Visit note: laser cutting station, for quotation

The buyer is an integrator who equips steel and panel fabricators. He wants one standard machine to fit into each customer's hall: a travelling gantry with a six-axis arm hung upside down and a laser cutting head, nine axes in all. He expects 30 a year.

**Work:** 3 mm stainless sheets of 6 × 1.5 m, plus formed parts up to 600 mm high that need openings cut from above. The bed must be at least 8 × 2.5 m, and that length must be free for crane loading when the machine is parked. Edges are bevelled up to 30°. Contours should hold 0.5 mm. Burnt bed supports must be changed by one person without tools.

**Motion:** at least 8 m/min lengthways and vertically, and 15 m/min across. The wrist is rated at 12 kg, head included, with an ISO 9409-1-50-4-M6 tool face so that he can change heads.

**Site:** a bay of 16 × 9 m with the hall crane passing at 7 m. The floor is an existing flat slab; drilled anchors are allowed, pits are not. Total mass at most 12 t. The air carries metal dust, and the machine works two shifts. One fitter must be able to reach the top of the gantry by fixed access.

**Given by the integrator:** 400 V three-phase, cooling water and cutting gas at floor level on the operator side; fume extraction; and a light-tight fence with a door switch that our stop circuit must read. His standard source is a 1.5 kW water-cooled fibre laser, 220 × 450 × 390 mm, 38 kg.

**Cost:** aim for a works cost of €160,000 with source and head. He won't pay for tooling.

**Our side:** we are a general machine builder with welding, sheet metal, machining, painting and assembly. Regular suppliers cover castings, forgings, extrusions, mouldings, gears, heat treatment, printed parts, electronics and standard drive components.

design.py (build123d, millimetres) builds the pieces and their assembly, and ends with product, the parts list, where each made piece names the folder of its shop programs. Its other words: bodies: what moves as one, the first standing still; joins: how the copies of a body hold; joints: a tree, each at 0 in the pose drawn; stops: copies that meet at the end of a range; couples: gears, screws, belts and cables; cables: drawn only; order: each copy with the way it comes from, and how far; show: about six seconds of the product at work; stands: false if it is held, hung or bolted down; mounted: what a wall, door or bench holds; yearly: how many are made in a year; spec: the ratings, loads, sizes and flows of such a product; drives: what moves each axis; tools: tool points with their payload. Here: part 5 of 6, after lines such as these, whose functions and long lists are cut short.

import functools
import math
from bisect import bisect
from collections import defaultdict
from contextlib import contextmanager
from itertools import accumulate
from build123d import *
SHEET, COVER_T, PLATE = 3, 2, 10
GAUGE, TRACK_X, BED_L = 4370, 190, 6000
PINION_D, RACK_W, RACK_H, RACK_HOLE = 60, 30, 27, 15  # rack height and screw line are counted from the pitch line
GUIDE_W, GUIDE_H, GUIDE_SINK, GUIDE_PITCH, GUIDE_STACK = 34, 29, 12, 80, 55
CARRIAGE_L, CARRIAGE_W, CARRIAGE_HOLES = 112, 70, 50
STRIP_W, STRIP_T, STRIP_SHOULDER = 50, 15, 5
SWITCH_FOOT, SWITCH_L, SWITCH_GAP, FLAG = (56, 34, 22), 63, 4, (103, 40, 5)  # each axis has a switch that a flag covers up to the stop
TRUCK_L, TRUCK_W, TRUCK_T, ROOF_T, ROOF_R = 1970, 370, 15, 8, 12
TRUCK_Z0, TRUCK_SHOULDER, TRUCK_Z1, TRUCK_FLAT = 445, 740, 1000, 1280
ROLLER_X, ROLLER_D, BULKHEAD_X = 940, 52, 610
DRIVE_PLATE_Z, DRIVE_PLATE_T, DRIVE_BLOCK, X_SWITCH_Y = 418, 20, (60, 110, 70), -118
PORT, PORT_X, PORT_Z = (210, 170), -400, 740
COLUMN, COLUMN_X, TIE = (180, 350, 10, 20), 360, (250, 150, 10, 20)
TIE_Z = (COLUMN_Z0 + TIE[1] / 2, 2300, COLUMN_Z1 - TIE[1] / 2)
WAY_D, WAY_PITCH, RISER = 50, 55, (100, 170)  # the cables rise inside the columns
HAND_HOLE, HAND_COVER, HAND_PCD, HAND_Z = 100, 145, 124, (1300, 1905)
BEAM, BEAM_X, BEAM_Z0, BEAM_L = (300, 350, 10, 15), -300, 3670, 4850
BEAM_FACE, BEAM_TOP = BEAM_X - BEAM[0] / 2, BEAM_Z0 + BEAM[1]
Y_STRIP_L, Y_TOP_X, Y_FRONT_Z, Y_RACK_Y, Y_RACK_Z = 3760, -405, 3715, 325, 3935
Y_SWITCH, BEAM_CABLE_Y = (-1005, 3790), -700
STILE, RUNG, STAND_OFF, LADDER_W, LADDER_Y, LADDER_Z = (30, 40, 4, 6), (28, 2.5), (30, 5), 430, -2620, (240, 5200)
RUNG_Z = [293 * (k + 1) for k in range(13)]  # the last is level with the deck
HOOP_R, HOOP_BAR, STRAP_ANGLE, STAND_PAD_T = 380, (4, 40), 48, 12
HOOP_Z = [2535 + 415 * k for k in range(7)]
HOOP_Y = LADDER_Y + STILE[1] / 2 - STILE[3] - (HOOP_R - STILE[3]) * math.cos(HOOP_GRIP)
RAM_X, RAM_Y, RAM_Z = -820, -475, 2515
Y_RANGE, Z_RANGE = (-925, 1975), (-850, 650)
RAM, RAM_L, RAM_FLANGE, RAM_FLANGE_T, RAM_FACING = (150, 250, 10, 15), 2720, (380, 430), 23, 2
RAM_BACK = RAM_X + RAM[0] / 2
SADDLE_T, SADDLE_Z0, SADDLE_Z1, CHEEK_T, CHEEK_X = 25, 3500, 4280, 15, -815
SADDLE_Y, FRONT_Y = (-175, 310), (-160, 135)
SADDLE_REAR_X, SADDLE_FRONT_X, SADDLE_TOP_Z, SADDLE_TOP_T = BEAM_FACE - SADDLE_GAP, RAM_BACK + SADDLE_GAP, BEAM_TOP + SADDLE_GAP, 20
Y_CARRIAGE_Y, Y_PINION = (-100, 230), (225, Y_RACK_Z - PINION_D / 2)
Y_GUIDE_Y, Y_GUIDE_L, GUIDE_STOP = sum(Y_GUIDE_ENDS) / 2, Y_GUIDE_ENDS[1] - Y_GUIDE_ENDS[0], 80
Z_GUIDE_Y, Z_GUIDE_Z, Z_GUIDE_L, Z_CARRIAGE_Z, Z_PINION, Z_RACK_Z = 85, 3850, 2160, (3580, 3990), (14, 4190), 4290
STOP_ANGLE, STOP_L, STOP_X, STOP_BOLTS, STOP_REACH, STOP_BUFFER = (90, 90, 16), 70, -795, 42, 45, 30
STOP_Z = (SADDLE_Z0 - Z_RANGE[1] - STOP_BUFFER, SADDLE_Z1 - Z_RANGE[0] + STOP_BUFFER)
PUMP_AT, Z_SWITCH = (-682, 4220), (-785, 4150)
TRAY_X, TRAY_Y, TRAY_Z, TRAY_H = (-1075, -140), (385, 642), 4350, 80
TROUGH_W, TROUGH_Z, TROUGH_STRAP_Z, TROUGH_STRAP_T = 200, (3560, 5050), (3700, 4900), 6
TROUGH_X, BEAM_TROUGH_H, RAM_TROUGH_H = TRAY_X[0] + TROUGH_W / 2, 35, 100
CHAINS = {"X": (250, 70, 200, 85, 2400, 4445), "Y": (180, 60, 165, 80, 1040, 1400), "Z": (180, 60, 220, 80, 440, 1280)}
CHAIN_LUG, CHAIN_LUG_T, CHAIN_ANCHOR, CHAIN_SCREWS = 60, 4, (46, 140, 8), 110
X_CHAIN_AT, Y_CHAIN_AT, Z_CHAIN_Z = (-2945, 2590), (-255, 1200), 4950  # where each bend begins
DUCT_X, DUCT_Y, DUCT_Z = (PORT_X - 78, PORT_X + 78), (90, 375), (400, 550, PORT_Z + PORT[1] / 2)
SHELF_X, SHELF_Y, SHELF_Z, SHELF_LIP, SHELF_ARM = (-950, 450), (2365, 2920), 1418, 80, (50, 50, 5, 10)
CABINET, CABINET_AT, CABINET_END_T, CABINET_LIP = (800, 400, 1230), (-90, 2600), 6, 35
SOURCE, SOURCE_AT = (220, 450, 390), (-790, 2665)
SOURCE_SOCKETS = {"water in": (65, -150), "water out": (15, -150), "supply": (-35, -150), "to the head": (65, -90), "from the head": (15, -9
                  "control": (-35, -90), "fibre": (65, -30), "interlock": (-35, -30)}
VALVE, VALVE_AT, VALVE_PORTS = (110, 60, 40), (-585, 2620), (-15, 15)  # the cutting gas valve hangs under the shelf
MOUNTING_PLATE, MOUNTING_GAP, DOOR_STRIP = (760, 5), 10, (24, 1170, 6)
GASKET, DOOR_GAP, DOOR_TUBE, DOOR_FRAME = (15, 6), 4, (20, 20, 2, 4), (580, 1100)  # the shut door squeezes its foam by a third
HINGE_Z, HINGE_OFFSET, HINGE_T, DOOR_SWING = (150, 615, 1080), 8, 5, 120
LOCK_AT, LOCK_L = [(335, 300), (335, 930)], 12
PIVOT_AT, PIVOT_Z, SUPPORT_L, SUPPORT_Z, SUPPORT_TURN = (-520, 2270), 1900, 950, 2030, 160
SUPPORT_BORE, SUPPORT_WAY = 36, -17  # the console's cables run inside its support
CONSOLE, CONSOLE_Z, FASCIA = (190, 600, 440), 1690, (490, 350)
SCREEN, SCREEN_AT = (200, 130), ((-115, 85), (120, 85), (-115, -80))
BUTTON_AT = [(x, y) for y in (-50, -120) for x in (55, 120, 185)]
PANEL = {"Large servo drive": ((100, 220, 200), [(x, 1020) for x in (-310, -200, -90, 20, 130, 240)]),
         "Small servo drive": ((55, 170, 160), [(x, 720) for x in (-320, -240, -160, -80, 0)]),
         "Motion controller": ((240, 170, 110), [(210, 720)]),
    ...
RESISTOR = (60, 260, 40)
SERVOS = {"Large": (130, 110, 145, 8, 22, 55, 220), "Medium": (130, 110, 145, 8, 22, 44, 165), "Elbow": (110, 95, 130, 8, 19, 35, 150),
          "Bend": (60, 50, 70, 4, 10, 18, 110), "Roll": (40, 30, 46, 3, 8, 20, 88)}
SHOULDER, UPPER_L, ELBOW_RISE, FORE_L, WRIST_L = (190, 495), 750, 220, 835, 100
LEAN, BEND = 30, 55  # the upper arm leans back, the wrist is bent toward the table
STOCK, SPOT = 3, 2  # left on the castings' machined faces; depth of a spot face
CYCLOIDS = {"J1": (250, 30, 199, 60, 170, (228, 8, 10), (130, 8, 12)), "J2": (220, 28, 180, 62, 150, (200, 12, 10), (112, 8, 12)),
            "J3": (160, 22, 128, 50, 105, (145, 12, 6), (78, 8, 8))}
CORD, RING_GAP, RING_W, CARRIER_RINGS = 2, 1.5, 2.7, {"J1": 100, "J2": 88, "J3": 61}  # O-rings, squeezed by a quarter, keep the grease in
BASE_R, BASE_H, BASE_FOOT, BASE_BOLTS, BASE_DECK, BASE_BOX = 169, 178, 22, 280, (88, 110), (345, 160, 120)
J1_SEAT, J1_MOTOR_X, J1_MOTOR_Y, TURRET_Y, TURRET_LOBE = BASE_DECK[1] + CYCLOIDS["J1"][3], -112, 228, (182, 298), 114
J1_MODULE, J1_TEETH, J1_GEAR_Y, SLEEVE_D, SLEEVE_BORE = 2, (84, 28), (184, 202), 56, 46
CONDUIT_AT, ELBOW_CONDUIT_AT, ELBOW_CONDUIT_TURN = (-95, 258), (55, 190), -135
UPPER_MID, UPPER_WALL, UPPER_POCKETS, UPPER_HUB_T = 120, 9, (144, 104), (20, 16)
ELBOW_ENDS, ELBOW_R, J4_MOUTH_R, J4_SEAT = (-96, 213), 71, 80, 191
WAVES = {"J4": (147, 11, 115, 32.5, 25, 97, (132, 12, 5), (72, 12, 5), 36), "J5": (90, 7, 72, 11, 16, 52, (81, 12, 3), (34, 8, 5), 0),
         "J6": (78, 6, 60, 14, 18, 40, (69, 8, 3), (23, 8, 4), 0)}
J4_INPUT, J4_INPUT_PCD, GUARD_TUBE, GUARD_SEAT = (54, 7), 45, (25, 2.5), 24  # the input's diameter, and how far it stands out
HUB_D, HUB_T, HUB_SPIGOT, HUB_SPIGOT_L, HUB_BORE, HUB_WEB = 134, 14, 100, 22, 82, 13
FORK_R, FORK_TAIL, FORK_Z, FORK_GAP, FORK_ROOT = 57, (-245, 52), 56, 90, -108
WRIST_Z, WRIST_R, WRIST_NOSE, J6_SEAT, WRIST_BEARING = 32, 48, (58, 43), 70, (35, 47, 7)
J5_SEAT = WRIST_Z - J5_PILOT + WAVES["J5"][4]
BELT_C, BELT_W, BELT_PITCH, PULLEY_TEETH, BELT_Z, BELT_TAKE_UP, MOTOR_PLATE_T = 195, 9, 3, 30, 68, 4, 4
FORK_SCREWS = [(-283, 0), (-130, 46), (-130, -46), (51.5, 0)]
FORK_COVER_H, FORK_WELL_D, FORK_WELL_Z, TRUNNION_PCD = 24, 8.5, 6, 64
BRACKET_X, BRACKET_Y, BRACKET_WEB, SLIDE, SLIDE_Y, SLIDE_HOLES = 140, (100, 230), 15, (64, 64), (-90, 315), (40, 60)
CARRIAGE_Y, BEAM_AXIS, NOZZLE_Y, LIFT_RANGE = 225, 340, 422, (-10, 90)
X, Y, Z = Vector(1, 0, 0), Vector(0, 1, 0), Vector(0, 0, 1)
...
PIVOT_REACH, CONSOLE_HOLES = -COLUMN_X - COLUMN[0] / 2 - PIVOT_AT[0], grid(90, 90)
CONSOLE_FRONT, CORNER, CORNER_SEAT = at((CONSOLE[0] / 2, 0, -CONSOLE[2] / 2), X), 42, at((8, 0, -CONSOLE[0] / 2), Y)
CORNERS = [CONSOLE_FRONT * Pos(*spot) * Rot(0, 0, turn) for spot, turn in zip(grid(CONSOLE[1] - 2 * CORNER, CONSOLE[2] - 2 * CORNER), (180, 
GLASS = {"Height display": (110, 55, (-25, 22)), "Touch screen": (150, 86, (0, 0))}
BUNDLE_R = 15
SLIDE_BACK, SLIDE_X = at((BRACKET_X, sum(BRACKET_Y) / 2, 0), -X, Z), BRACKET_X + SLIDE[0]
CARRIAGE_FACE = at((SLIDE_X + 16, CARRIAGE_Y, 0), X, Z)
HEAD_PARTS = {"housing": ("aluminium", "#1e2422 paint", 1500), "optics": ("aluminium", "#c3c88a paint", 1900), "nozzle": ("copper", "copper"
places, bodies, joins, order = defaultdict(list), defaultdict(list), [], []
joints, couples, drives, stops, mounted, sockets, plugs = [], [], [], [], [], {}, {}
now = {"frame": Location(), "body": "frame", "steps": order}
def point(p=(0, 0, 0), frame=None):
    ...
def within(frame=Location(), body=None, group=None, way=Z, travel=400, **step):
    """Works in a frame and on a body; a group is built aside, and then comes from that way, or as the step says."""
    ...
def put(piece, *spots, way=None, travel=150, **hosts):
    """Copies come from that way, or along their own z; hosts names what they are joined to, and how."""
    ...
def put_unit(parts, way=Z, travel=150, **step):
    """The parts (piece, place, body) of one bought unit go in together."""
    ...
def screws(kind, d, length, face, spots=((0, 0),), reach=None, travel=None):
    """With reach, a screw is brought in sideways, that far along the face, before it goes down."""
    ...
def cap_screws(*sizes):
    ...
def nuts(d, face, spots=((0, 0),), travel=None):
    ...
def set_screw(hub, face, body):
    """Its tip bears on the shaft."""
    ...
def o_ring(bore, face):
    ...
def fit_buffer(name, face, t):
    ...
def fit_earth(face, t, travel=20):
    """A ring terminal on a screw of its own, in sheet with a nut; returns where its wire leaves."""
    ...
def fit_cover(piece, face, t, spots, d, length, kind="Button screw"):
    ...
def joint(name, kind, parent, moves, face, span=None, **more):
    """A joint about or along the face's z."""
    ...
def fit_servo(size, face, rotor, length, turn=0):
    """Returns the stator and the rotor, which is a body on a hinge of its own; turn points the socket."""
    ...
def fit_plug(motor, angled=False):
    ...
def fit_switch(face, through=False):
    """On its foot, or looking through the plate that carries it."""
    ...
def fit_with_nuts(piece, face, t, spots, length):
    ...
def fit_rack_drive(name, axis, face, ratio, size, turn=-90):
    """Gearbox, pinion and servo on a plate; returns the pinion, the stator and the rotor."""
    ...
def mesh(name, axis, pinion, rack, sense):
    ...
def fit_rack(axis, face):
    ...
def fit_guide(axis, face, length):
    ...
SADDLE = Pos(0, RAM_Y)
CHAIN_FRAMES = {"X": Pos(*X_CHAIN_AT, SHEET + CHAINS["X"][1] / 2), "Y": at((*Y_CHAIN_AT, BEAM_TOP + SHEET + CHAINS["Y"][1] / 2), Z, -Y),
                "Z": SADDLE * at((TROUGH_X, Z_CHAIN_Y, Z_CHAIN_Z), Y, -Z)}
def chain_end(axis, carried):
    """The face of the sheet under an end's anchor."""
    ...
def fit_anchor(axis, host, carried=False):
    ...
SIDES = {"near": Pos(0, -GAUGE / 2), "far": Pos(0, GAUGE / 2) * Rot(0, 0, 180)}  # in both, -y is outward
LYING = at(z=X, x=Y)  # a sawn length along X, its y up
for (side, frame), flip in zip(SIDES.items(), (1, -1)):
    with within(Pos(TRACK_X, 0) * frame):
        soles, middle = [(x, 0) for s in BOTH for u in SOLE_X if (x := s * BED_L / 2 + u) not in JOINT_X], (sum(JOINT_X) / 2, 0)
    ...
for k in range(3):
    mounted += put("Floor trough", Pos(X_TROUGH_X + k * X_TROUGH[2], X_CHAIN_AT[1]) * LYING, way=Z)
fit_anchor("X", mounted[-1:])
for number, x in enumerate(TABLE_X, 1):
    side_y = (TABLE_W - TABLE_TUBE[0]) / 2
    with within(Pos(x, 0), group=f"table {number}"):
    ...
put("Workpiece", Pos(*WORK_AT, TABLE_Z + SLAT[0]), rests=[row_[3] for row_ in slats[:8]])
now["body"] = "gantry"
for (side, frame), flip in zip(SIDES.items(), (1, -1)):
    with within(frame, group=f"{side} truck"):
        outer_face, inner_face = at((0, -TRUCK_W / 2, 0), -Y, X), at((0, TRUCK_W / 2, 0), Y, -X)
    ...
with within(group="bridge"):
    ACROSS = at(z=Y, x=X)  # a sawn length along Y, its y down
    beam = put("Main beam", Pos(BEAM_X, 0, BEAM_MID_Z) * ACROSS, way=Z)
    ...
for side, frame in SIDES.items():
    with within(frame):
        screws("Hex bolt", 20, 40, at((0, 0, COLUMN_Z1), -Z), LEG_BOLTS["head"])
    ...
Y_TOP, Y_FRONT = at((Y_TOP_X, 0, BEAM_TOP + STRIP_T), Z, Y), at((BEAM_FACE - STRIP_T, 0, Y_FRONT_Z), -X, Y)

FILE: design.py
for face in (Y_TOP, Y_FRONT):
    fit_guide("Y", face * Pos(Y_GUIDE_Y, 0), Y_GUIDE_L)
y_rack = fit_rack("Y", at((BEAM_FACE - STRIP_T, Y_RACK_Y, Y_RACK_Z), -X, -Y))
fit_switch(at((BEAM_FACE, *Y_SWITCH), -X))
put("Beam grommet", *[Pos(Y_CHAIN_AT[0] + u, BEAM_CABLE_Y, BEAM_TOP) for u in WAYS], travel=20, press=beam)
for s, ways in zip(BOTH, (WAYS[1:2], WAYS)):  # these are reached through the holes in the end plates
    for v in ways:
        joins.append([*put_unit([("Beam grommet", Pos(-COLUMN_X, s * GAUGE / 2 + v, BEAM_Z0 + BEAM[2]), None)], path=[[0, 0, 150], [COLUMN_X + BEAM_X, 0, 0], [0, s * 400, 0]]), beam[0], "press"])

# ---- saddle and ram, which slide onto the bridge from the ladder side
FACING_X, FACING_Y = (lambda x: at((x, 0, 0), X)), (lambda y: at((0, y, 0), -Y, X))  # plates drawn in (y, z) and in (x, z)
Z_SWITCH_FACE = at((Z_SWITCH[0], SADDLE_Y[0] - SWITCH_FOOT[2], Z_SWITCH[1]), Y)
with within(SADDLE, "saddle", "saddle", -Y, 3300):
    rear = put("Saddle rear plate", FACING_X(SADDLE_IN[1]))
    put("Saddle top plate", level(SADDLE_TOP_Z), weld=rear)
    cheeks = put("Saddle cheek", FACING_Y(FRONT_Y[0]), FACING_Y(FRONT_Y[1] + CHEEK_T), way=-X, weld=rear)
    put("Saddle front plate", FACING_X(SADDLE_FRONT_X), way=-X, travel=200, weld=cheeks)
    wing = put("Saddle wing", FACING_Y(SADDLE_Y[1] + PLATE), way=Y, weld=rear)
    put("Reference flag", at((SADDLE_REAR_X, SADDLE_Y[1] + PLATE, Y_SWITCH[1]), -X, Y), way=Y, weld=wing)
    brackets = put("Tray bracket", *[at((x, SADDLE_Y[1] + PLATE, TRAY_Z), X) for x in (WING_X[0] + 20, WING_X[1] - 30)], way=Y, weld=wing)
    tray = put("Chain tray", Pos(0, TRAY_MID, TRAY_Z) * LYING, way=Z, weld=brackets)
    fit_anchor("Y", tray, carried=True)
    fit_anchor("Z", put("Chain upright", Pos(TROUGH_X, 0) * FACING_Y(UPRIGHT_Y + 5), weld=tray), carried=True)
    put("Tray grommet", *on(level(TRAY_Z + SHEET), TRAY_WAYS), travel=20, press=tray)
    y_carriages = [put("Y carriage", *[face * Pos(y, 0) for y in Y_CARRIAGE_Y], way=-Plane(face).z_dir) for face in (Y_TOP, Y_FRONT)]
    cap_screws(8, 25, level(SADDLE_TOP_Z + SADDLE_TOP_T), Y_TOP_SCREWS)
    cap_screws(8, 30, at((SADDLE_IN[1], 0, 0), -X, -Y), [(-y, z) for y, z in Y_FRONT_SCREWS])
    put("Z carriage", *[at((RAM_BACK + STRIP_T, y, z), X, Z) for y, z in Z_CARRIAGE_AT], way=-X, travel=200)
    cap_screws(8, 30, FACING_X(SADDLE_IN[0]), Z_SCREWS)
    pinion, *motor = fit_rack_drive("Y", "Y", at((SADDLE_IN[1], *Y_PINION), -X), 20, "Medium")
    mesh("Y", "Y", pinion, y_rack, -1)
    drives.append({"joint": "Y", "by": motor, "rated": 3000, "peak": 9000, "speed": 333, "brake": True})
    pinion, *motor = fit_rack_drive("Z", "Z", at((SADDLE_IN[0], *Z_PINION), X), 40, "Large")
    drives.append({"joint": "Z", "by": motor, "rated": 10000, "peak": 16000, "speed": 167, "brake": True})
    fit_cover("Lubrication pump", FACING_Y(SADDLE_Y[0]) * Pos(*PUMP_AT), 4, moved(PUMP_HOLES, (-PUMP_AT[0], -PUMP_AT[1])), 6, 16)
    fit_switch(Z_SWITCH_FACE, through=True)
    with within(body="ram", group="ram", way=-Z, travel=1900):
        flange = put("Ram flange", Pos(RAM_X, 0, RAM_Z))
        ram = put("Ram tube", Pos(RAM_X, 0, RAM_Z0), weld=flange)
        for way, reach, spread in ((X, RAM[0], 70), (-X, RAM[0], 70), (Y, RAM[1], 40), (-Y, RAM[1], 40)):
            side = way.cross(Z)
            put("Gusset", *[at(Vector(RAM_X, 0, RAM_Z0) + way * reach / 2 + side * (s * spread - PLATE / 2), side, way) for s in BOTH], way=way, weld=flange + ram)
        put("Ram cap", Pos(RAM_X, 0, RAM_Z0 + RAM_L), weld=ram)
        put("Reference flag", at((Z_SWITCH[0], -RAM[1] / 2, Z_SWITCH[1] - Z_RANGE[1] - 10), -Y, Z), weld=ram)
        put("Z guide strip", *[at((RAM_BACK + STRIP_T / 2, s * Z_GUIDE_Y, Z_GUIDE_Z), Z, Y) for s in BOTH], way=X, weld=ram)
        put("Z rack strip", at((RAM_BACK + STRIP_T / 2, Z_PINION[0] - PINION_D / 2 - RACK_HOLE, Z_RACK_Z), Z, Y), way=X, weld=ram)
        put("Base dowel", *on(Pos(RAM_X, 0, RAM_Z - 9), RAM_DOWELS), way=-Z, travel=30, press=flange)
        for s in BOTH:
            fit_guide("Z", at((RAM_BACK + STRIP_T, s * Z_GUIDE_Y, Z_GUIDE_Z), X, Z), Z_GUIDE_L)
        mesh("Z", "Z", pinion, fit_rack("Z", at((RAM_BACK + STRIP_T, Z_PINION[0] - PINION_D / 2, Z_RACK_Z), X, Z)), -1)
        with within(group="ram trough", way=Y, travel=50):
            trough = put("Ram trough", Pos(TROUGH_X, RAM[1] / 2 + TROUGH_STRAP_T), way=Y)
            put("Trough strap", *[level(z) * FACING_Y(RAM[1] / 2 + TROUGH_STRAP_T) for z in TROUGH_STRAP_Z], weld=trough)
            fit_anchor("Z", trough)
        for z in TROUGH_STRAP_Z:
            cap_screws(8, 16, at((0, RAM[1] / 2 + TROUGH_STRAP_T, z), Y), STRAP_HOLES)
    with within(body="ram"):
        for z, s, end in zip(STOP_Z, BOTH, Z_RANGE[::-1]):
            angle = at((STOP_X, -RAM[1] / 2, z), -s * X, -Y)
            put("Ram stop", angle, way=-Y)
            screws("Hex bolt", 10, 30, angle * at((STOP_ANGLE[2], STOP_BOLTS, 0), X, Z), STOP_HOLES)
            stops.append({"joint": "Z", "at": end, "between": [fit_buffer("Ram buffer", angle * at((STOP_REACH, 0, 0), -Y), STOP_ANGLE[2]), cheeks[0]]})
    joint("Y", "slide", "gantry", "saddle", at((Y_TOP_X, 0, BEAM_TOP + STRIP_T + GUIDE_H), Y), Y_RANGE)
    joint("Z", "slide", "saddle", "ram", at((RAM_BACK + STRIP_T + GUIDE_H, 0, sum(Z_CARRIAGE_Z) / 2)), Z_RANGE, after={"J2": 120, "J3": -90})  # the arm is raised before the ram goes right down
for face, y, end, carriage in zip((Y_TOP, Y_FRONT), Y_STOPS, Y_RANGE, (y_carriages[0][0], y_carriages[1][1])):
    stops.append({"joint": "Y", "at": end, "between": [carriage, fit_cover("Guide stop", face * Pos(y, 0), GUIDE_H - GUIDE_SINK, GUIDE_STOP_SCREWS, 8, 30, "Cap screw")[0]]})

# ---- ladder
with within(group="ladder", way=-Y):
    stiles = put("Stile", *on(level(LADDER_Z[0]), grid(LADDER_W, 0, (0, LADDER_Y))))
    put("Rung", *[Pos(0, LADDER_Y, z) * LYING for z in RUNG_Z], way=Y, weld=stiles)
    hoops = put("Hoop", *[Pos(0, HOOP_Y, z) * Rot(0, 0, 270 - HOOP_TURN / 2) for z in HOOP_Z], way=Z, travel=2750, weld=stiles)
    inside = math.sqrt(HOOP_R ** 2 - (HOOP_BAR[1] / 2) ** 2) - HOOP_BAR[0] / 2
    put("Cage strap", *[Pos(0, HOOP_Y, HOOP_Z[0] - HOOP_BAR[1] / 2) * Rot(0, 0, 270 + k * STRAP_ANGLE) * Pos(inside, 0) for k in range(-2, 3)], travel=2600, weld=hoops)
    stands = [at((s * LADDER_W / 2, STAND_Y, z), -Y, X) for z in TIE_Z[::2] for s in BOTH]
    for stand, stile in zip(stands, 2 * stiles):
        put("Stand-off pad", stand, way=Y, weld=put("Stand-off", stand * level(STAND_PAD_T), way=Y, weld=[stile]))
for stand in stands:
    screws("Hex bolt", 10, 25, stand * level(STAND_PAD_T), STAND_HOLES, (math.copysign(80, stand.position.X), 0, 150))

# ---- duct, cabinet, source and console
with within(Pos(0, (GAUGE + TRUCK_W) / 2)):
    port = at((PORT_X, 0, PORT_Z), Y, -X)
    with within(group="duct", way=Y):
        back = put("Duct back", port)
        walls = put("Duct front", FACING_X(DUCT_X[0] - SHEET), way=Y, weld=back) + put("Duct rear", FACING_X(DUCT_X[1]), way=Y, weld=back)
        put("Duct roof", FACING_X(DUCT_X[0]), way=Y + Z, weld=walls)
        fit_anchor("X", put("Duct floor", level(DUCT_Z[0]), way=-Z, weld=walls), carried=True)
    screws("Button screw", 6, 10, port * level(SHEET), cover_holes(PORT))
CABINET_FRAME = Pos(*CABINET_AT, SHELF_Z)

with within(CABINET_FRAME, group="cabinet", way=Y, travel=600):
    shell = put("Cabinet shell")
    put("Door strip", HINGE_AXIS * LEAF_FACE * Pos(LEAF_HOLES[0][0], 0, -SHEET - DOOR_STRIP[2]), way=Z, travel=CABINET[2], weld=shell)
    floor = put("Cabinet floor", way=-Z, weld=shell)
    back = put("Mounting plate", PANEL_FACE * level(-MOUNTING_PLATE[1]), way=Z, travel=CABINET[2], weld=floor)
    roof = put("Cabinet roof", level(CABINET[2] - CABINET_END_T), weld=shell + back)
    for z, end in ((CABINET_LIP / 2, floor), (CABINET[2] - CABINET_LIP / 2, roof)):
        put("Door sill", DOOR_FACE * Pos(0, z, -DOOR_GAP - SHEET), weld=end)
    put("Wall grommet", RESISTOR_WAY, travel=20, press=shell)
    put("Cabinet grommet", *on(level(CABINET_END_T), FLOOR_GLANDS), travel=20, press=floor)
    put("Eye bolt", *on(level(CABINET[2]), CABINET_EYES), travel=25)
    nuts(12, at((0, 0, CABINET[2] - CABINET_END_T), -Z), CABINET_EYES)
    fit_with_nuts("Braking resistor", RESISTOR_FACE, 2, panel_holes(RESISTOR), 12)
    for name, (face, frame, cut_out, pitch, depth) in VENTS.items():
        fit_with_nuts(name, face, 5, grid(pitch, pitch), 16)
    earth["cabinet"] = fit_earth(at((*FLOOR_EARTH, CABINET_END_T), Z, -X), CABINET_END_T, 2 * CABINET_LIP)
    for name, (size, spots) in PANEL.items():
        put(name, *on(PANEL_FACE, spots), travel=420)
        cap_screws(5, 8, PANEL_FACE * level(2), [hole for spot in spots for hole in moved(panel_holes(size), spot)])
    put("Main switch", SWITCH_FACE)
    put("Ring nut", SWITCH_FACE * at((0, 0, -SHEET), -Z), travel=60)
    hinges = [HINGE_AXIS * level(z) for z in HINGE_Z]
    with within(body="door", group="door", path=[[17, 0, 0], [0, 100, 0]]):
        with within(DOOR_FACE):
            door = put("Cabinet door")
            frame = Pos(*DOOR_MIDDLE, -DOOR_TUBE[0] / 2)
            put("Door upright", *[frame * at((s * DOOR_FRAME[0] / 2, 0, 0), Y) for s in BOTH], way=-Z, weld=door)
            put("Door rail", *[frame * at((0, s * DOOR_FRAME[1] / 2, 0), X) for s in BOTH], way=-Z, weld=door)
            put("Door gasket", way=-Z, glue=door)
            earth["door"] = fit_earth(at((*DOOR_EARTH, 0), -Z, -Y), SHEET)
            locks = {"Lower lock": Pos(*LOCK_AT[0], SHEET), "Upper lock": Pos(*LOCK_AT[1], SHEET)}
            for name, face in locks.items():
                lock, tongue = put_unit([("Door lock", face, None), ("Lock tongue", face, name.lower())], -Z, 30)
                screws("Button screw", 5, 8, face, LOCK_HOLES)
                joint(name, "hinge", "door", name.lower(), face, (0, 90), holds_by=[tongue, shell[0]])
        for face in hinges:
            put_unit([("Hinge leaf", face, "gantry"), ("Hinge wing", face, None)], Y, 70)
            screws("Button screw", 5, 16, face * WING_FACE * level(HINGE_T), WING_HOLES)
            nuts(5, face * WING_FACE * at((0, 0, -SHEET), -Z), WING_HOLES)
    for face in hinges:
        screws("Button screw", 5, 16, face * LEAF_FACE * level(HINGE_T), LEAF_HOLES)
    joint("Door", "hinge", "gantry", "door", hinges[1] * at(z=-Z), (0, DOOR_SWING), after=dict.fromkeys(locks, 90), holds_by="hand")
put("Laser source", Pos(*SOURCE_AT, SHELF_Z))
for d, length, spots, centre in ((6, 10, CABINET_BOLTS, CABINET_AT), (8, 12, SOURCE_BOLTS, SOURCE_AT)):
    screws("Cap screw", d, length, at((*centre, SHELF_Z - SHEET), -Z), spots, travel=SHELF_LIP + 40)
VALVE_FRAME = Pos(*VALVE_AT, SHELF_Z - SHEET)
put("Gas valve", VALVE_FRAME, way=-Z, travel=100)
cap_screws(6, 12, VALVE_FRAME * level(SHEET), VALVE_BOLTS)
PIVOT = Pos(*PIVOT_AT, PIVOT_Z)
CONSOLE_FRAME = PIVOT * Rot(0, 0, SUPPORT_TURN) * Pos(SUPPORT_L, 0, CONSOLE_Z - PIVOT_Z)
put_unit([("Support bracket", PIVOT, None), ("Support arm", PIVOT * Rot(0, 0, SUPPORT_TURN), None)], -X)
cap_screws(8, 20, PIVOT * at((PIVOT_REACH - 10, 0, 0), -X), PIVOT_HOLES)
with within(CONSOLE_FRAME):
    with within(group="console", way=X):
        put("Console housing")
        put("Console corner", *CORNERS, travel=CONSOLE[0] + 10)
        for corner in CORNERS:
            cap_screws(5, 50, corner * CORNER_SEAT * level(CORNER))
        with within(CONSOLE_FRONT * level(SHEET), group="fascia", travel=100):
            put("Console fascia", level(-SHEET))
            for name, centre in zip(GLASS, SCREEN_AT):
                joins.append([*put_unit([(name, Pos(*centre), None), (f"{name} glass", Pos(*centre), None)]), "glue"])
                screws("Button screw", 3, 8, Pos(*centre, 5), SCREEN_HOLES)
            fit_cover("Console hatch", Pos(*SCREEN_AT[2]), SHEET, SCREEN_HOLES, 3, 6)
            for name, spot in zip(("Push button", "Red button", "Signal lamp", "Selector", "Selector", "Emergency stop"), BUTTON_AT):
                put(name, Pos(*spot))
            put("Ring nut", *[at((*spot, -SHEET), -Z) for spot in BUTTON_AT])
        screws("Button screw", 5, 10, CONSOLE_FRONT * level(SHEET), FASCIA_HOLES)
    cap_screws(6, 16, level(8), CONSOLE_HOLES)

# ---- cable chains
for axis, *holders in (("X", "frame", "gantry"), ("Y", "gantry", "saddle"), ("Z", "ram", "saddle")):
    runs = [(f"{axis} chain {run} run", CHAIN_FRAMES[axis], body) for run, body in zip(("lying", "carried"), holders)]
    put_unit(runs, in_place="threaded")
    for carried, body in enumerate(holders):
        with within(chain_end(axis, carried), body):
            screws("Button screw", 6, 10, level(CHAIN_ANCHOR[2] + CHAIN_LUG_T), grid(0, CHAIN_SCREWS))

# ---- the arm is built on the bench from the turret outward, and then bolted under the ram
ARM = at((RAM_X, RAM_Y, RAM_Z), -Y, -X)
UPPER = Pos(*SHOULDER) * Rot(0, 0, 90 + LEAN)
ELBOW = UPPER * Pos(UPPER_L, 0) * Rot(0, 0, -90 - LEAN)
FORE = ELBOW * Pos(FORE_L, ELBOW_RISE)
WRIST = FORE * Rot(0, 0, BEND)
ARM_AXES = {"J1": ((-170, 170), 890, 2400, 170), "J2": ((-50, 170), 1225, 3000, 170), "J3": ((-175, 50), 412, 1030, 200),
            "J4": ((-190, 190), 39, 98, 350), "J5": ((-110, 75), 40, 82, 350), "J6": ((-360, 360), 16, 34, 540)}  # range, rated and peak N m, speed; J5 stops before slide or bracket meets the forearm


def arm_axis(name, parent, moves, face, motor, **more):
    span, rated, peak, speed = ARM_AXES[name]
    joint(name, "hinge", parent, moves, face, span, **more)
    drives.append({"joint": name, "by": motor, "rated": rated, "peak": peak, "speed": speed, "brake": True})


def fit_cycloid(name, turn, driven, *more):
    """Returns the carrier, and what more goes in with it."""
    size, face = CYCLOIDS[name], REDUCER_SEATS[name]
    o_ring(size[2], face * level(-RING_W / 2))
    case, *parts = put_unit([(f"{name} reducer case", face, None), (f"{name} reducer carrier", face * Rot(0, 0, turn), driven), *more], Plane(face).z_dir)
    cap_screws(size[5][2], 45 if size[5][2] == 10 else 35, face * level(size[1]), ring(*size[5][:2]))
    with within(body=driven):
        o_ring(CARRIER_RINGS[name], face * level(size[3] - RING_GAP / 2))
    return parts


def fit_geared_servo(name, gear, spot, length):
    """The motor gets its gear on the bench; returns the gear, the stator and the rotor."""
    (face, size), rotor = MOTOR_SEATS[name], f"{name} rotor"
    o_ring(SERVOS[size][1], face * level(-RING_W / 2))
    with within(group=f"{name} motor", way=Plane(face).z_dir, travel=200):
        motor = fit_servo(size, face, rotor, 0, {"J1": -90, "J2": 0, "J3": 180}[name])
        if name == "J1":  # it is plugged in before it goes down into its well
            fit_plug(name, angled=True)
        with within(body=rotor):
            pinion = put(gear, spot, way=-Plane(face).z_dir, travel=60)
        set_screw(name, spot, rotor)
    cap_screws(SERVOS[size][3], length, face * level(servo_form(size)[2]), ring(SERVOS[size][2], 4))
    return pinion + motor


def fit_cycloid_drive(name, parent, moves, ratio, length):
    carrier, = fit_cycloid(name, 90 + LEAN, "upper arm")
    gear, *motor = fit_geared_servo(name, f"{name} reducer input gear", REDUCER_SEATS[name], length)
    couples.append({"follows": f"{name} rotor", "drive": name, "ratio": ratio, "between": [gear, carrier], "unit": True})
    arm_axis(name, parent, moves, REDUCER_SEATS[name] * at((0, 0, 20), -Z), motor)


def fit_wave(name, face, turn, driven, spinning, ratio):
    housing, output, generator = put_unit([(f"{name} reducer housing", face, None), (f"{name} reducer output", face * Rot(0, 0, turn), driven),
                                           (f"{name} wave generator", face, spinning)], Plane(face).z_dir * (-1 if name == "J5" else 1))
    couples.append({"follows": spinning, "drive": name, "ratio": ratio, "between": [generator, output], "unit": True})


def fit_wave_drive(name, face, driven, size, ratio, motor_screw, case_screw):
    """A strain wave unit with its motor behind it goes into its bore as one cartridge."""
    with within(face, group=f"{name} cartridge", travel=160):
        fit_wave(name, Location(), 0, driven, f"{name} rotor", ratio)
        back, hollow = at((0, 0, -WAVES[name][3]), -Z), size == "Hollow"
        if hollow:
            with within(body=f"{name} rotor"):
                fit_cover("J4 coupling", back, J4_INPUT[1] + 6, J4_INPUT_SCREWS, 4, 10, "Cap screw")
        motor = fit_servo(size, back, f"{name} rotor", motor_screw)
        set_screw(name, back if hollow else Location(), f"{name} rotor")
        if hollow:
            fit_plug(name, angled=True)
    cap_screws(WAVES[name][6][2], case_screw, face * level(WAVES[name][1]), ring(*WAVES[name][6][:2]))
    arm_axis(name, now["body"], driven, face * level(WAVES[name][4]), motor)


def fit_grease_plugs(*names):
    for face, d, depth in map(GREASE_PORTS.get, names):
        screws("Set screw", d, d, face * level(-1))


with within(ARM, "turret", "arm", Y, 60):
    turret = put("Turret")
    put("Sleeve seal", RISE * level(J1_GEAR_Y[1] + 12), way=-Y, travel=60, press=turret)
    screws("Set screw", 8, 10, RISE * level(TURRET_Y[1] - 9), TURRET_CLAMPS)
    fit_grease_plugs("J1 inlet", "J2 inlet")
    carrier, centre_gear = fit_cycloid("J1", 0, "ram", ("J1 reducer input gear", J1_FACE, "J1 centre gear"))
    couples.append({"follows": "J1 centre gear", "drive": "J1", "ratio": 36.75, "between": [centre_gear, carrier], "unit": True})
    joint("J1 centre gear", "hinge", "turret", "J1 centre gear", J1_FACE)
    with within(RISE, "ram"):
        with within(group="base", way=-Z, travel=200):
            put("Cable sleeve", level(SLEEVE_Y[0]), press=put("Base"))
            fit_grease_plugs("J1 outlet")
        cap_screws(12, 35, at((0, 0, BASE_DECK[0] + SPOT), -Z), ring(*CYCLOIDS["J1"][6][:2]))
        with within(BOX_FACE, group="connector plate", travel=60):
            put("Connector plate")
            for name, (spot, d, flange, pitch) in CONNECTORS.items():
                fit_cover(f"{name} socket", Pos(*spot, SHEET), 3, grid(pitch, pitch), 3, 6)
            earth["arm"] = fit_earth(at((*ARM_EARTH, 0), -Z, Y), SHEET)
            behind = at((*BOARD_AT, 0), -Z)
            put("Board standoff", *on(behind, BOARD_HOLES), travel=10)
            fit_cover("Brake board", behind * level(BOARD_STAND), BOARD[2], BOARD_HOLES, 3, 6, "Cap screw")
        screws("Button screw", 5, 12, BOX_FACE * level(SHEET), BOX_SCREWS)
        for name, (spot, *sizes) in CONNECTORS.items():
            put(f"{name} plug", BOX_FACE * Pos(*spot, SHEET), travel=30)
    pinion, *motor = fit_geared_servo("J1", "J1 pinion", at((J1_MOTOR_X, J1_GEAR_Y[0], 0), Y, X), 20)
    couples.append({"follows": "J1 rotor", "drive": "J1 centre gear", "ratio": J1_TEETH[0] / J1_TEETH[1], "between": [pinion, centre_gear]})
    arm_axis("J1", "ram", "turret", RISE * level(BASE_DECK[1] + 30), motor)
    put("J1 motor cap", J1_WELL)
    cap_screws(5, 12, J1_WELL * level(5), ring(J1_CAP_PCD, 4))
    fit_cycloid_drive("J2", "turret", "upper arm", -101, 20)
    put("J2 motor cover", J2_WELL, travel=250)
    cap_screws(5, 12, J2_WELL * level(5), ring(J2_COVER_PCD, 4))
    fit_plug("J2")
    fit_cover("Conduit elbow", CONDUIT_FACE, 4, grid(0, 47), 4, 10, "Cap screw")
    with within(UPPER, "upper arm"):
        put("Upper arm")
        for (x, z, size), t in zip(UPPER_HUBS, UPPER_HUB_T):
            screws("Set screw", 8, 10, Pos(x, 0, z + t), GREASE_PLUGS)
        cap_screws(12, 35, level(UPPER_HUBS[0][1] + UPPER_HUB_T[0] - SPOT), ring(*CYCLOIDS["J2"][6][:2]))
    with within(ELBOW, "elbow", "elbow", -Z, 200):
        put("Elbow housing")
        fit_grease_plugs("J3 inlet")
        fit_cycloid_drive("J3", "upper arm", "elbow", 105, 25)
        put("J3 motor cover", J3_WELL, travel=180)
        cap_screws(4, 12, J3_WELL * level(5), ring(J3_COVER_PCD, 4, 0))
        fit_plug("J3")
        fit_wave_drive("J4", at((J4_SEAT, ELBOW_RISE, 0), X), "forearm", "Hollow", -50, 35, 20)
        fit_cover("Elbow lid", ELBOW_BACK, SHEET, ring(ELBOW_LID_PCD, 4), 4, 10)
        fit_cover("Conduit elbow", ELBOW_CONDUIT_FACE * Rot(0, 0, ELBOW_CONDUIT_TURN), 4, grid(0, 47), 4, 10, "Cap screw")
    with within(UPPER, "upper arm"):
        cap_screws(8, 25, Pos(UPPER_L, 0, UPPER_HUBS[1][1] + UPPER_HUB_T[1] - SPOT), ring(*CYCLOIDS["J3"][6][:2]))
    with within(FORE, "forearm"):
        with within(HUB_FACE, group="forearm hub", travel=GUARD_L + 10):
            put("Guard tube", way=-Z, travel=20, press=put("Forearm hub"))
        cap_screws(5, 20, HUB_FACE * level(HUB_WEB), ring(*WAVES["J4"][7][:2]))
        put("Forearm", way=X)
        for seat in root_screws(HUB_FACE, ROOT_SEAT_R):
            screws("Countersunk screw", 6, 25, seat)
        with within(Rot(0, 0, BEND), "wrist"):
            put("Wrist body", way=X)
        fit_wave("J5", at((0, 0, J5_SEAT), -Z), -BEND, "wrist", "J5 input", -100)
        cap_screws(3, 12, level(J5_SEAT + WAVES["J5"][1]), ring(*WAVES["J5"][6][:2]))
        joint("J5 input", "hinge", "forearm", "J5 input", level(J5_SEAT))
        with within(Rot(0, 0, BEND), "wrist"):
            cap_screws(5, 10, at((0, 0, 24 + SPOT), -Z), ring(*WAVES["J5"][7][:2]))
        with within(group="trunnion", way=-Z, travel=60):
            trunnion, bearing = put("Wrist trunnion", CABLE_SIDE), level(-WRIST_Z)
            rings = put_unit([("Wrist bearing inner ring", bearing, None), ("Wrist bearing outer ring", bearing, "wrist")], Z, 20)
            joins.append([rings[0], trunnion[0], "press"])
        cap_screws(4, 12, CABLE_SIDE * level(5), ring(TRUNNION_PCD, 4))
        with within(Pos(-BELT_C, 0, FORK_Z), group="J5 motor"):
            put("Bend motor plate")
            motor = fit_servo("Bend", at(z=-Z), "J5 rotor", 10)
        cap_screws(4, 10, level(FORK_Z + MOTOR_PLATE_T), MOTOR_PLATE_SCREWS)
        pulleys = []
        for x, body in ((-BELT_C, "J5 rotor"), (0, "J5 input")):
            with within(Pos(x, 0, BELT_Z), body):
                pulleys += put("Timing pulley", travel=30)
                set_screw("J5", Location(), body)
        belt = put_unit([("Timing belt", level(BELT_Z), None)], in_place="wound")  # it is laid over the pulleys while the motor is slid in
        couples.append({"follows": "J5 rotor", "drive": "J5 input", "between": pulleys, "belt": belt[0]})
        arm_axis("J5", "forearm", "wrist", Location(), motor, after={"Z": 100})  # the ram is raised before the head swings down past the slats
        fit_plug("J5", angled=True)
    with within(WRIST, "wrist"):
        fit_wave_drive("J6", J6_FACE, "flange", "Roll", -50, 10, 12)
        fit_plug("J6")  # through the trunnion
    with within(FORE, "forearm"):
        for face in (BELT_SIDE, CABLE_SIDE):
            fit_cover("Fork cover", face, FORK_WELL_Z, FORK_SCREWS, 4, 12, "Cap screw")
    with within(WRIST * at((WRIST_L, 0, 0), X), "flange"):
        tool_flange = fit_cover("Tool flange", level(-FLANGE_T), 4, ring(*WAVES["J6"][7][:2]), 4, 10, "Cap screw")
        put("Tool dowel", Pos(*TOOL_DOWEL, -9), travel=20, press=tool_flange)
with within(ARM * RISE, "ram"):
    for spot in BASE_LUGS:
        cap_screws(16, 45, level(BASE_FOOT - SPOT), [spot], (*spot, 0))
with within(body="ram"):
    put("Eye bolt", *[at((RAM_X + x, RAM_Y + y, RAM_Z), -Z) for x, y in EYE_AT], travel=25)

# ---- bracket, height slide and head
with within(ARM * FORE, "flange"):
    tool = Rot(0, 0, BEND) * at((WRIST_L, 0, 0), X)
    with within(group="head bracket", way=TOOL_WAY, travel=50):
        web = put("Bracket web", level(-BRACKET_WEB / 2))
        flange = put("Bracket flange", tool, way=-TOOL_WAY, weld=web)
        put("Bracket plate", SLIDE_BACK, way=X, weld=web)
        put("Centring plug", tool, way=-TOOL_WAY, travel=20, press=flange)
    cap_screws(6, 20, tool * level(PLATE), TOOL_HOLES)
    slide = put_unit([(f"Height slide {part}", Location(), body) for part, body in (("body", None), ("motor", None), ("carriage", "head"))], X)
    cap_screws(6, 20, SLIDE_BACK * level(PLATE), grid(*SLIDE_HOLES))
    joint("Lift", "slide", "flange", "head", at((SLIDE_X - 12, CARRIAGE_Y, 0), -Y), LIFT_RANGE)
    drives.append({"joint": "Lift", "by": slide[::2], "rated": 400, "peak": 1000, "speed": 150, "brake": True})
    stops += [{"joint": "Lift", "at": end, "between": slide[::2]} for end in LIFT_RANGE]
    with within(body="head"):
        fit_cover("Head plate", CARRIAGE_FACE, PLATE - 6.5, grid(40, 50), 6, 12, "Cap screw")
        head = put_unit([(f"Cutting head {part}", Location(), None) for part in HEAD_PARTS], X)
        cap_screws(6, 16, CARRIAGE_FACE * level(PLATE + 6), grid(94, 110))
    TOOL_POINT = point((BEAM_AXIS, NOZZLE_Y, 0))

# ======================================================================== cables and hoses
# Mains, 400 V three-phase with neutral and earth, 5 x 10 mm2: floor chain, main switch, 40 A breaker, two contactors in series, large drives.
#   Three 16 A breakers feed the power supply and, behind both contactors, the source (10 A) and the small drives.
# Earth: the mains' core ends on the terminal rail's bar; wires go from there to cabinet, door and portal, and in the harness to the arm's base.
# 24 V, 20 A goes from the power supply to the fuse block only. Its channels: controller with pump, gas valve, screens and switches 6 A, fan 3 A,
#   safety relay with contactor coils 2 A, drives' logic 4 A, and, through the relay's delayed contacts, the arm's brakes 3 A and the other five 4 A.
# Each servo has a drive of its own, which reads its encoder and switches its brake. Large drives, 11 A, 33 A peak: X near, X far, Y, Z,
#   J1, J2. Small drives, 7.6 A, 23 A peak: J3 to J6, and the height slide. Each is limited to its motor's peak: 27 A at most, 9 A in the wrist.
#   The braking resistor lies on the large drives' common bus, outside the cabinet; the fan's 230 m3/h carry the other 750 W off with 10 K.
# X, Y, Z and the slide each have one hybrid cable (power, brake, encoder). The arm's six drives send their phases over the terminal rail and
#   the power plug (18 phases, earth), their encoder and brake lines over the signal rail and the harness plug (6 x 4, 6 returns, 24 V, 0 V).
#   In the arm each motor's plug has three leads: from the power socket, from the harness socket, and from the brake board.
# A button box outside the fence has start, reset and a second emergency stop, in series with the console's; like the fence, it is left out.
#   Once the door has been opened, the relay wants the console's reset, the door shut, and then the box's reset within 30 s.
# The emergency stops and the fence's door switch each open both channels of the safety relay. At once it opens both channels of the source's
#   interlock, and has the drives ramp down (stop category 1). After 0.5 s it cuts the brakes' 24 V, after 0.7 s the torque and both contactors.
# The four reference switches and the head's height sensor go to the controller, which ends each travel short of its stop.
# Cutting gas, to 20 bar: floor chain, gas valve, bridge chain, ram chain, head. Cooling water: floor chain, source, head, and back the same way.
# Mains, chiller and gas store stand beside the track and are left out: their lines begin at the floor chain's end
cables, WORLD, RUBBER, ORANGE, GREEN_YELLOW = [], Location(), "black rubber", "#e8731a plastic", "#9ab82a plastic"
GREEN, RED, FIBRE_BEND = "#2f8f4e plastic", "#c0202c plastic", 100


def laid(body, frame, *corners, bend=0):
    """Straight runs, with bends of this radius or of the cable's own."""
    return [(body, Vector(point(corner, frame)), bend) for corner in corners]


def hung(body, frame, *spots):
    return laid(body, frame, *spots, bend=None)


def cable(d, finish, *runs, least=0):
    """Its own bends have the least radius, or one of three and a half diameters."""
    stations = [station for run in runs for station in run]
    spots = [spot for body, spot, bend in stations]
    ways = [(b - a).normalized() for a, b in zip(spots, spots[1:])]
    turns = [0, *(a.get_angle(b) for a, b in zip(ways, ways[1:])), 0]
    through = [(stations[0][0], spots[0], ways[0])]
    for k, (body, spot, bend) in enumerate(stations[1:-1], 1):
        before, after = ways[k - 1:k + 1]
        if bend is None or turns[k] < 3:
            through.append((body, spot, (before + after).normalized()))
        else:
            room = [(spots[j] - spot).length * (0.95 if turns[j] < 3 else 0.495) for j in (k - 1, k + 1)]
            reach = min((bend or least or 3.5 * d) * math.tan(math.radians(turns[k] / 2)), *room)
            through += [(body, spot - before * reach, before), (body, spot + after * reach, after)]
    through.append((stations[-1][0], spots[-1], ways[-1]))
    cables.append({"d": d, "finish": finish, "through": [[body, [round(v, 1) for v in spot], [round(v, 3) for v in way]] for body, spot, way in through]})


def beside(run, offset, angle):
    """The same run, so far off its middle."""
    ways = [(b[1] - a[1]).normalized() for a, b in zip(run, run[1:])]
    shift, out = (at(z=ways[0], x=ways[0].cross(Z + Y)) * Rot(0, 0, angle) * Pos(offset, 0)).position, []
    for (body, spot, bend), before, after in zip(run, ways[:1] + ways, ways + ways[-1:]):
        mitre = (before + after).normalized()
        out.append((body, spot + shift - (mitre if bend is None else before) * (shift.dot(mitre) / (1 if bend is None else before.dot(mitre))), bend))
        shift -= mitre * (2 * shift.dot(mitre))
    return out


def to_plug(motor, straight=0):
    body, tail = plugs[motor]
    return laid(body, tail, *[(0, 0, z) for z in ((straight, 0) if straight else (0,))])


def in_chain(axis, lying_on, carried_by, lane, rise):
    """From the end that lies in the trough to the carried end."""
    width, height, radius, pitch, top, bottom = CHAINS[axis]
    return (laid(lying_on, CHAIN_FRAMES[axis], (bottom + CHAIN_LUG, lane, rise))
            + laid(carried_by, CHAIN_FRAMES[axis], (rise - radius, lane, rise), (rise - radius, lane, 2 * radius - rise), (top, lane, 2 * radius - rise), bend=radius - rise))


def terminal(unit, number=0, strip=-1, front=90, aside=0):
    """Out of a unit's terminal strip, to the wiring space behind the door."""
    (w, h, depth), spots = PANEL[unit]
    x, z = aside - spots[number][0], spots[number][1] + strip * h / 3
    return laid("gantry", CABINET_FRAME, (x, PANEL_FACE.position.Y + depth, z), (x, front, z))


def from_lug(name, body="gantry"):
    return laid(body, earth[name], (0, 0, -6), (0, 0, 28))


def to_gland(gland, u, v, drop):
    x, y = FLOOR_GLANDS[gland]
    return laid("gantry", CABINET_FRAME, (x + u, y + v, 60), (x + u, y + v, -drop))


def to_riser(way, u, v):
    """Under the shelf, and in at the column's open hand hole."""
    z = HAND_Z[0] + 28 * way + v
    return laid("gantry", WORLD, (u - COLUMN_X, SHELF_Y[0] + 130, z), (u - COLUMN_X, GAUGE / 2 + WAY_PITCH * way + v, z))


def from_cabinet(unit, number, gland, way, u, v):
    return terminal(unit, number) + to_gland(gland, u, v, SHELF_Z - HAND_Z[0] - 28 * way - v) + to_riser(way, u, v)


def into_beam(way, u, v):
    return laid("gantry", WORLD, (u - COLUMN_X, GAUGE / 2 + WAY_PITCH * way + v, BEAM_MID_Z + 28 * way + v))


def to_saddle(way, u, v):
    x, z, loop = Y_CHAIN_AT[0] + WAY_PITCH * way + u, BEAM_MID_Z + 28 * way + v, FIBRE_BEND if way > 0 else 15
    top = laid("gantry", WORLD, (x, 1500, z), (x, BEAM_CABLE_Y + v, z), (x, BEAM_CABLE_Y + v, CHAIN_FRAMES["Y"].position.Z + v + loop))
    return into_beam(way, u, v) + top + in_chain("Y", "gantry", "saddle", 42 * way + u, 0.7 * v)


def in_tray(way, u, v, x, y):
    z = CHAIN_FRAMES["Y"].position.Z + 2 * CHAINS["Y"][2] - 0.7 * v
    return laid("saddle", SADDLE, (Y_CHAIN_AT[0] + 42 * way + u, y, z), (x, y, z))


def to_ram(way, u, v):
    x, y, z = TROUGH_X + 42 * way + u, Z_CHAIN_Y + 2 * CHAINS["Z"][2] - 0.7 * v, TRAY_Z + 33 - 0.7 * v
    return (to_saddle(way, u, v) + in_tray(way, u, v, x, TRAY_Y[0] + 75 - 42 * way + u) + laid("saddle", SADDLE, (x, y, z))
            + in_chain("Z", "ram", "saddle", -42 * way - u, 0.7 * v)[::-1] + hung("ram", SADDLE, (TROUGH_X + 14 * way + u, Z_CHAIN_Y + v + 5, TROUGH_Z[0] - 150)))


# The dress pack stands off the ram in a wide loop, which its tied hoses keep
DRESS_PACK = (hung("ram", WORLD, (-975, -275, 2950), (-1106, -149, 2713), (-1291, -27, 2638), (-1471, 0, 2758), (-1736, 0, 2872), (-1880, 0, 2770), (-1905, 0, 2476), (-1885, 0, 1980))
              + hung("flange", WORLD, (-1915, -158, 1503)))
for k in (1, 3, 4, 6, 7):
    before, spot, after = (station[1] for station in DRESS_PACK[k - 1:k + 2])
    way = (spot - before).normalized() + (after - spot).normalized()
    put_unit([("Cable tie", at(spot, way, Y.cross(way)), "ram")], in_place="tied")

def to_head(d, place, lane, *end):
    """Five lines lie round the sixth."""
    return to_ram(*lane) + beside(DRESS_PACK, (BUNDLE_R - d / 2) * (place < 5), 72 * place) + hung("head", ARM * FORE, *end)


def from_floor(lane, u, v):
    """Through the floor chain, the duct and the truck, up the column and out under the shelf."""
    y, x = X_CHAIN_AT[1] + lane, PORT_X + 1.5 * u
    duct = laid("gantry", WORLD, (x, y, CHAIN_FRAMES["X"].position.Z + 2 * CHAINS["X"][2]), (x, GAUGE / 2 + 280, PORT_Z - v), (u - COLUMN_X, GAUGE / 2 + v, PORT_Z - v))
    return in_chain("X", "frame", "gantry", lane, 0) + duct + to_riser(0, u, v)[::-1]


def from_source(socket):
    """Over the shelf's edge, and back under it."""
    u, v = SOURCE_SOCKETS[socket]
    x, y, z, low = SOURCE_AT[0] + u, SOURCE_AT[1] - SOURCE[1] / 2 - 14, SHELF_Z + SOURCE[2] / 2 + v, HAND_Z[0] + 10 + v / 3
    return laid("gantry", WORLD, (x, y, z), (x, y - 165 - v / 2, z), (x, y - 165 - v / 2, low), (x, SHELF_Y[0] + 240, low))


def from_valve(port):
    return laid("gantry", VALVE_FRAME * VALVE_FACE, (VALVE_PORTS[port], 0, 14), (VALVE_PORTS[port], 0, 80 + 30 * port))


# ---- supply, water, gas and fence
SWITCH_BACK = [laid("gantry", CABINET_FRAME * SWITCH_FACE, (0, v, -45), (0, v, -130 + 4 * v)) for v in (-4, 4)]
cable(20, RUBBER, from_floor(0, 30, 0), to_gland(0, 0, -10, SHELF_Z - HAND_Z[0])[::-1], SWITCH_BACK[0][::-1])
for lane, finish, socket in ((-60, RED, "water out"), (60, "#1d6fd0 plastic", "water in")):
    cable(14, finish, from_floor(lane, -32, lane / 7), from_source(socket)[::-1])
cable(10, "#1d6fd0 plastic", from_floor(30, 30, 20), from_valve(0)[::-1])
cable(8, RUBBER, from_floor(-30, -30, -24), to_gland(4, 10, -8, SHELF_Z - HAND_Z[0] + 24)[::-1], terminal("Safety relay", aside=18)[::-1])  # from the fence's door switch and button box, 12 x 0.25 mm2

# ---- cabinet: diameter, where it starts, where it ends
LINKS = [(14, SWITCH_BACK[1], terminal("Circuit breaker", 0, 1, 60)),
         (14, terminal("Circuit breaker", front=10), terminal("Contactor", 1, front=10)),
         (14, terminal("Contactor", 1, 1, 10), terminal("Contactor", 0, 1, 10)),
         (14, terminal("Contactor", front=80), terminal("Large servo drive", 2, 1, 80)),
         (10, terminal("Circuit breaker", front=40, aside=20), terminal("Branch breaker", 1, 1, 40)),
         (10, terminal("Contactor", aside=-15, front=35), terminal("Branch breaker", 0, 1, 35)),
         (10, terminal("Contactor", aside=15, front=20), terminal("Branch breaker", 2, 1, 20)),
         (10, terminal("Branch breaker", 2, front=55), terminal("Small servo drive", 2, 1, 55)),
         (10, terminal("Branch breaker", 1, front=0), terminal("Power supply", front=0)),
         (8, laid("gantry", CABINET_FRAME * RESISTOR_WAY, (-40, 53, 20), (0, 53, 45), (0, 0, 45), (0, 0, -60), (130, 0, -60)), terminal("Large servo drive", 0, 1, 60, 30)),
         (8, terminal("Power supply", 0, 1, 45), terminal("Fuse block", 0, 1, 45)),
         (6, terminal("Fuse block", front=0, aside=-24), terminal("Motion controller", front=0, aside=-80)),
         (8, terminal("Fuse block", front=-20, aside=-12), terminal("Safety relay", front=-20, aside=-22)),
         (5, terminal("Fuse block", front=115), terminal("Large servo drive", 5, 1, 115, -30)),
         (5, terminal("Fuse block", front=115, aside=12), terminal("Small servo drive", 4, 1, 115, -15)),
         (5, terminal("Fuse block", front=105, aside=24), laid("gantry", CABINET_FRAME * VENTS["Filter fan"][0], (90, 90, -100), (90, 90, -140))),
         *[(6, terminal("Safety relay", 0, 1, -15, -10 - 10 * k), terminal("Contactor", k, 1, -15, 15)) for k in range(2)],
         (6, terminal("Safety relay", front=25, aside=-14), terminal("Signal rail", 0, 1, 25, 135)),
         (5, terminal("Safety relay", 0, 1, 30), terminal("Motion controller", 0, -1, 30, 80))]
for unit, d, aside in (("Large servo drive", 14, 12), ("Small servo drive", 10, 9)):  # mains, 24 V, field bus, brake supply and safe torque off go from drive to drive
    for k in range(len(PANEL[unit][1]) - 1):
        LINKS.append((d, terminal(unit, k, 1, 65, -aside), terminal(unit, k + 1, 1, 65, aside)))
    LINKS += [(6, terminal("Motion controller", 0, 1, 100, aside), terminal(unit, k + 1, 1, 100, -aside)), (5, terminal("Safety relay", 0, 1, 110), terminal(unit, 0, 1, 110, aside))]
for d, start, end in LINKS:
    cable(d, RUBBER, start, end[::-1])
ARM_DRIVES = [("Large servo drive", 4), ("Large servo drive", 5), *(("Small servo drive", k) for k in range(4))]
for k, drive in enumerate(ARM_DRIVES):
    cable(9, ORANGE, terminal(*drive, front=70), terminal("Terminal rail", 0, 1, 70, 45 * (k - 2.5))[::-1])
    cable(6, GREEN, terminal(*drive, front=50, aside=14), terminal("Signal rail", 0, 1, 50, 45 * (k - 2.5))[::-1])
for k, start in enumerate((SWITCH_BACK[0], from_lug("cabinet"), from_lug("door", "door")[:1] + hung("door", earth["door"], (0, 0, 28)) + hung("gantry", CABINET_FRAME, (330, 165, 250), (260, 150, 140)),
                           from_lug("column") + to_riser(-1, -120, -25)[:1] + to_gland(4, -12, -10, 170)[::-1])):
    cable(6, GREEN_YELLOW, start, terminal("Terminal rail", front=10 * k, aside=135 - 12 * k)[::-1])

# ---- source, valve and console
cable(10, RUBBER, terminal("Branch breaker", front=70), to_gland(0, 0, 12, 170), from_source("supply")[::-1])
cable(6, RUBBER, terminal("Motion controller", aside=20), to_gland(3, -10, 10, 150), from_source("control")[::-1])
cable(6, RUBBER, terminal("Safety relay", aside=8), to_gland(3, 0, 0, 160), from_source("interlock")[::-1])
cable(5, RUBBER, terminal("Motion controller", aside=40), to_gland(3, 10, -10, 105), laid("gantry", VALVE_FRAME, (0, 70, -VALVE[2] - 20), (0, 20, -VALVE[2] - 20)))
for d, unit, lane, v, spot, depth in ((10, "Safety relay", (0, -30, 22), -4, BUTTON_AT[-1], 42), (6, "Motion controller", (0, -22, 38), 5, SCREEN_AT[1], 37)):
    riser = to_riser(*lane)
    cable(d, RUBBER, terminal(unit, aside=v), to_gland(4, 2 * v, 12, 135 + 2 * v), riser, laid("gantry", Pos(riser[-1][1].X, PIVOT_AT[1], PIVOT_Z), (0, v, SUPPORT_WAY)),
          laid("gantry", PIVOT, (0, v, SUPPORT_WAY)), laid("gantry", CONSOLE_FRAME, (-SUPPORT_L, -v, SUPPORT_Z - CONSOLE_Z), (0, -v, SUPPORT_Z - CONSOLE_Z), (0, -v, -120)),
          laid("gantry", CONSOLE_FRAME * CONSOLE_FRONT, (*spot, -110), (*spot, -depth)), least=3 * d)
LOOM = [*BUTTON_AT[:2:-1], *BUTTON_AT[:3], *SCREEN_AT[1::-1]]  # 24 V and the buttons' cores go on from the stop button to the others and the screens
for a, b in zip(LOOM, LOOM[1:]):
    cable(4, RUBBER, laid("gantry", CONSOLE_FRAME * CONSOLE_FRONT, (*a, -37), (*a, -85), (*b, -85), (*b, -37)))

# ---- portal
def down_leg(side, lane, z):
    """From the riser into a truck; the ladder side is reached through the beam."""
    over = into_beam(*lane) + laid("gantry", WORLD, (lane[1] - COLUMN_X, lane[2] - GAUGE / 2, BEAM_MID_Z - 37)) if side == "near" else []
    x, y, top = (to_riser(*lane) + over)[-1][1]
    return to_riser(*lane) + over + laid("gantry", WORLD, (x, y, z))


for number, (side, s, lane, switch_lane) in enumerate((("near", -1, (-1, -10, -9), (-1, 0, 0)), ("far", 1, (-1, 30, 5), (-1, 28, -6)))):
    end = to_plug(f"{side} X", 70)
    cable(14, ORANGE, terminal("Large servo drive", number), to_gland(3, 10 * s, 10 * s, 140), down_leg(side, lane, end[0][1].Z), end)
    cable(5, RUBBER, terminal("Motion controller", aside=-50 + 10 * s), to_gland(1, 0, 18 * s, 146), down_leg(side, switch_lane, 620),
          laid("gantry", SIDES[side], (s * BULKHEAD_X, -55, 620), *[(s * ROLLER_X, X_SWITCH_Y, z) for z in (620, TRUCK_Z0)]))
cable(6, RUBBER, from_cabinet("Motion controller", 0, 1, -1, -10, 9), into_beam(-1, -10, 9), laid("gantry", WORLD, (-COLUMN_X, *Y_SWITCH), (BEAM_FACE, *Y_SWITCH)))
(x, y), (x2, y2), lane = *TRAY_WAYS, (-1, 10, -9)
cable(14, RUBBER, from_cabinet("Large servo drive", 2, 1, *lane), to_saddle(*lane), in_tray(*lane, x, y),
      laid("saddle", SADDLE, (x, y, Y_PINION[1])), to_plug("Y"))
lane = (-1, 10, 9)
cable(14, RUBBER, from_cabinet("Large servo drive", 3, 1, *lane), to_saddle(*lane), laid("saddle", SADDLE, (x2 + 5, y2, TRAY_Z + 50), (x2 + 5, y2, Z_PINION[1])), to_plug("Z", 80))
lane, PUMP_Y = (0, 10, 9), SADDLE_Y[0] - 30
cable(6, RUBBER, terminal("Motion controller") + to_gland(1, -10, -9, 110) + to_riser(*lane), to_saddle(*lane),
      laid("saddle", SADDLE, (x2 - 10, y2, TRAY_Z + 25), (x2 - 10, y2, TRAY_Z - 60), (x2 - 10, PUMP_Y, TRAY_Z - 60), (PUMP_AT[0] + 75, PUMP_Y, PUMP_AT[1] + 50)))
lane = (0, 0, 14)
cable(5, RUBBER, terminal("Motion controller", aside=60) + to_gland(1, 0, 0, 104) + to_riser(*lane), to_saddle(*lane),
      laid("saddle", SADDLE, *[(x2 - 5, y2 + 11, z) for z in (TRAY_Z + 25, TRAY_Z - 70)], (x2 - 5, PUMP_Y - 40, TRAY_Z - 70), (x2 - 5, PUMP_Y - 40, Z_SWITCH[1])),
      laid("saddle", SADDLE * Z_SWITCH_FACE, (0, 0, -48), (0, 0, 0)))

# ---- oil, from the pump to each carriage
for k, (y, z) in enumerate(Z_CARRIAGE_AT):
    x, side, over = SADDLE_FRONT_X - 18 + 10 * (k // 2), math.copysign(Z_GUIDE_Y + CARRIAGE_W / 2, y), PUMP_AT[1] + 102 + 6 * (k % 2)
    cable(4, "black plastic", laid("saddle", SADDLE, *[(x, PUMP_Y - 8 * (k % 2), top) for top in (PUMP_AT[1] + 83, over)], (x, 1.07 * side, over), (x, 1.07 * side, z + 30), (x, side, z)))
for k, ((x, z), (u, v)) in enumerate((((Y_TOP_X, SADDLE_TOP_Z - 8), (-50, 0)), ((SADDLE_REAR_X + 9, Y_FRONT_Z), (0, 48)))):
    first, second = (y - CARRIAGE_L / 2 for y in Y_CARRIAGE_Y)
    for j, onward in enumerate(([(x, PUMP_Y, z), (x, first, z)], [(x + u, PUMP_Y + 8, z + v), (x + u, second - 60, z + v), (x, second - 25, z), (x, second, z)])):
        cable(4, "black plastic", laid("saddle", SADDLE, *[(PUMP_AT[0] + 40 - 20 * k, PUMP_Y + 8 * j, low) for low in (PUMP_AT[1] - 27, z + j * v)], *onward))

# ---- to the arm's base, and to the head
PLUGS = ARM * RISE * BOX_FACE * level(SHEET)
POWER_AT, SIGNAL_AT = CONNECTORS["Power"][0], CONNECTORS["Harness"][0]
for d, unit, lane, (x, y) in ((20, "Terminal rail", (0, -9, -8), POWER_AT), (14, "Signal rail", (0, 10, -9), SIGNAL_AT)):
    cable(d, RUBBER, from_cabinet(unit, 0, 2, *lane), to_ram(*lane),
          hung("ram", Pos(0, 0, lane[1]), (-965, -280, 2900), (-843, -230, 2610), (-560, -235, 2560), (-300, -280, 2500)), laid("ram", PLUGS, (x, y, 220), (x, y, 66), bend=80))
lane = (0, -10, 10)
cable(8, RUBBER, from_cabinet("Small servo drive", 4, 2, *lane), to_head(8, 0, lane), hung("flange", ARM * FORE, (330, -190, -100), (250, -175, -5), (BRACKET_X + 62, -175, 0)))
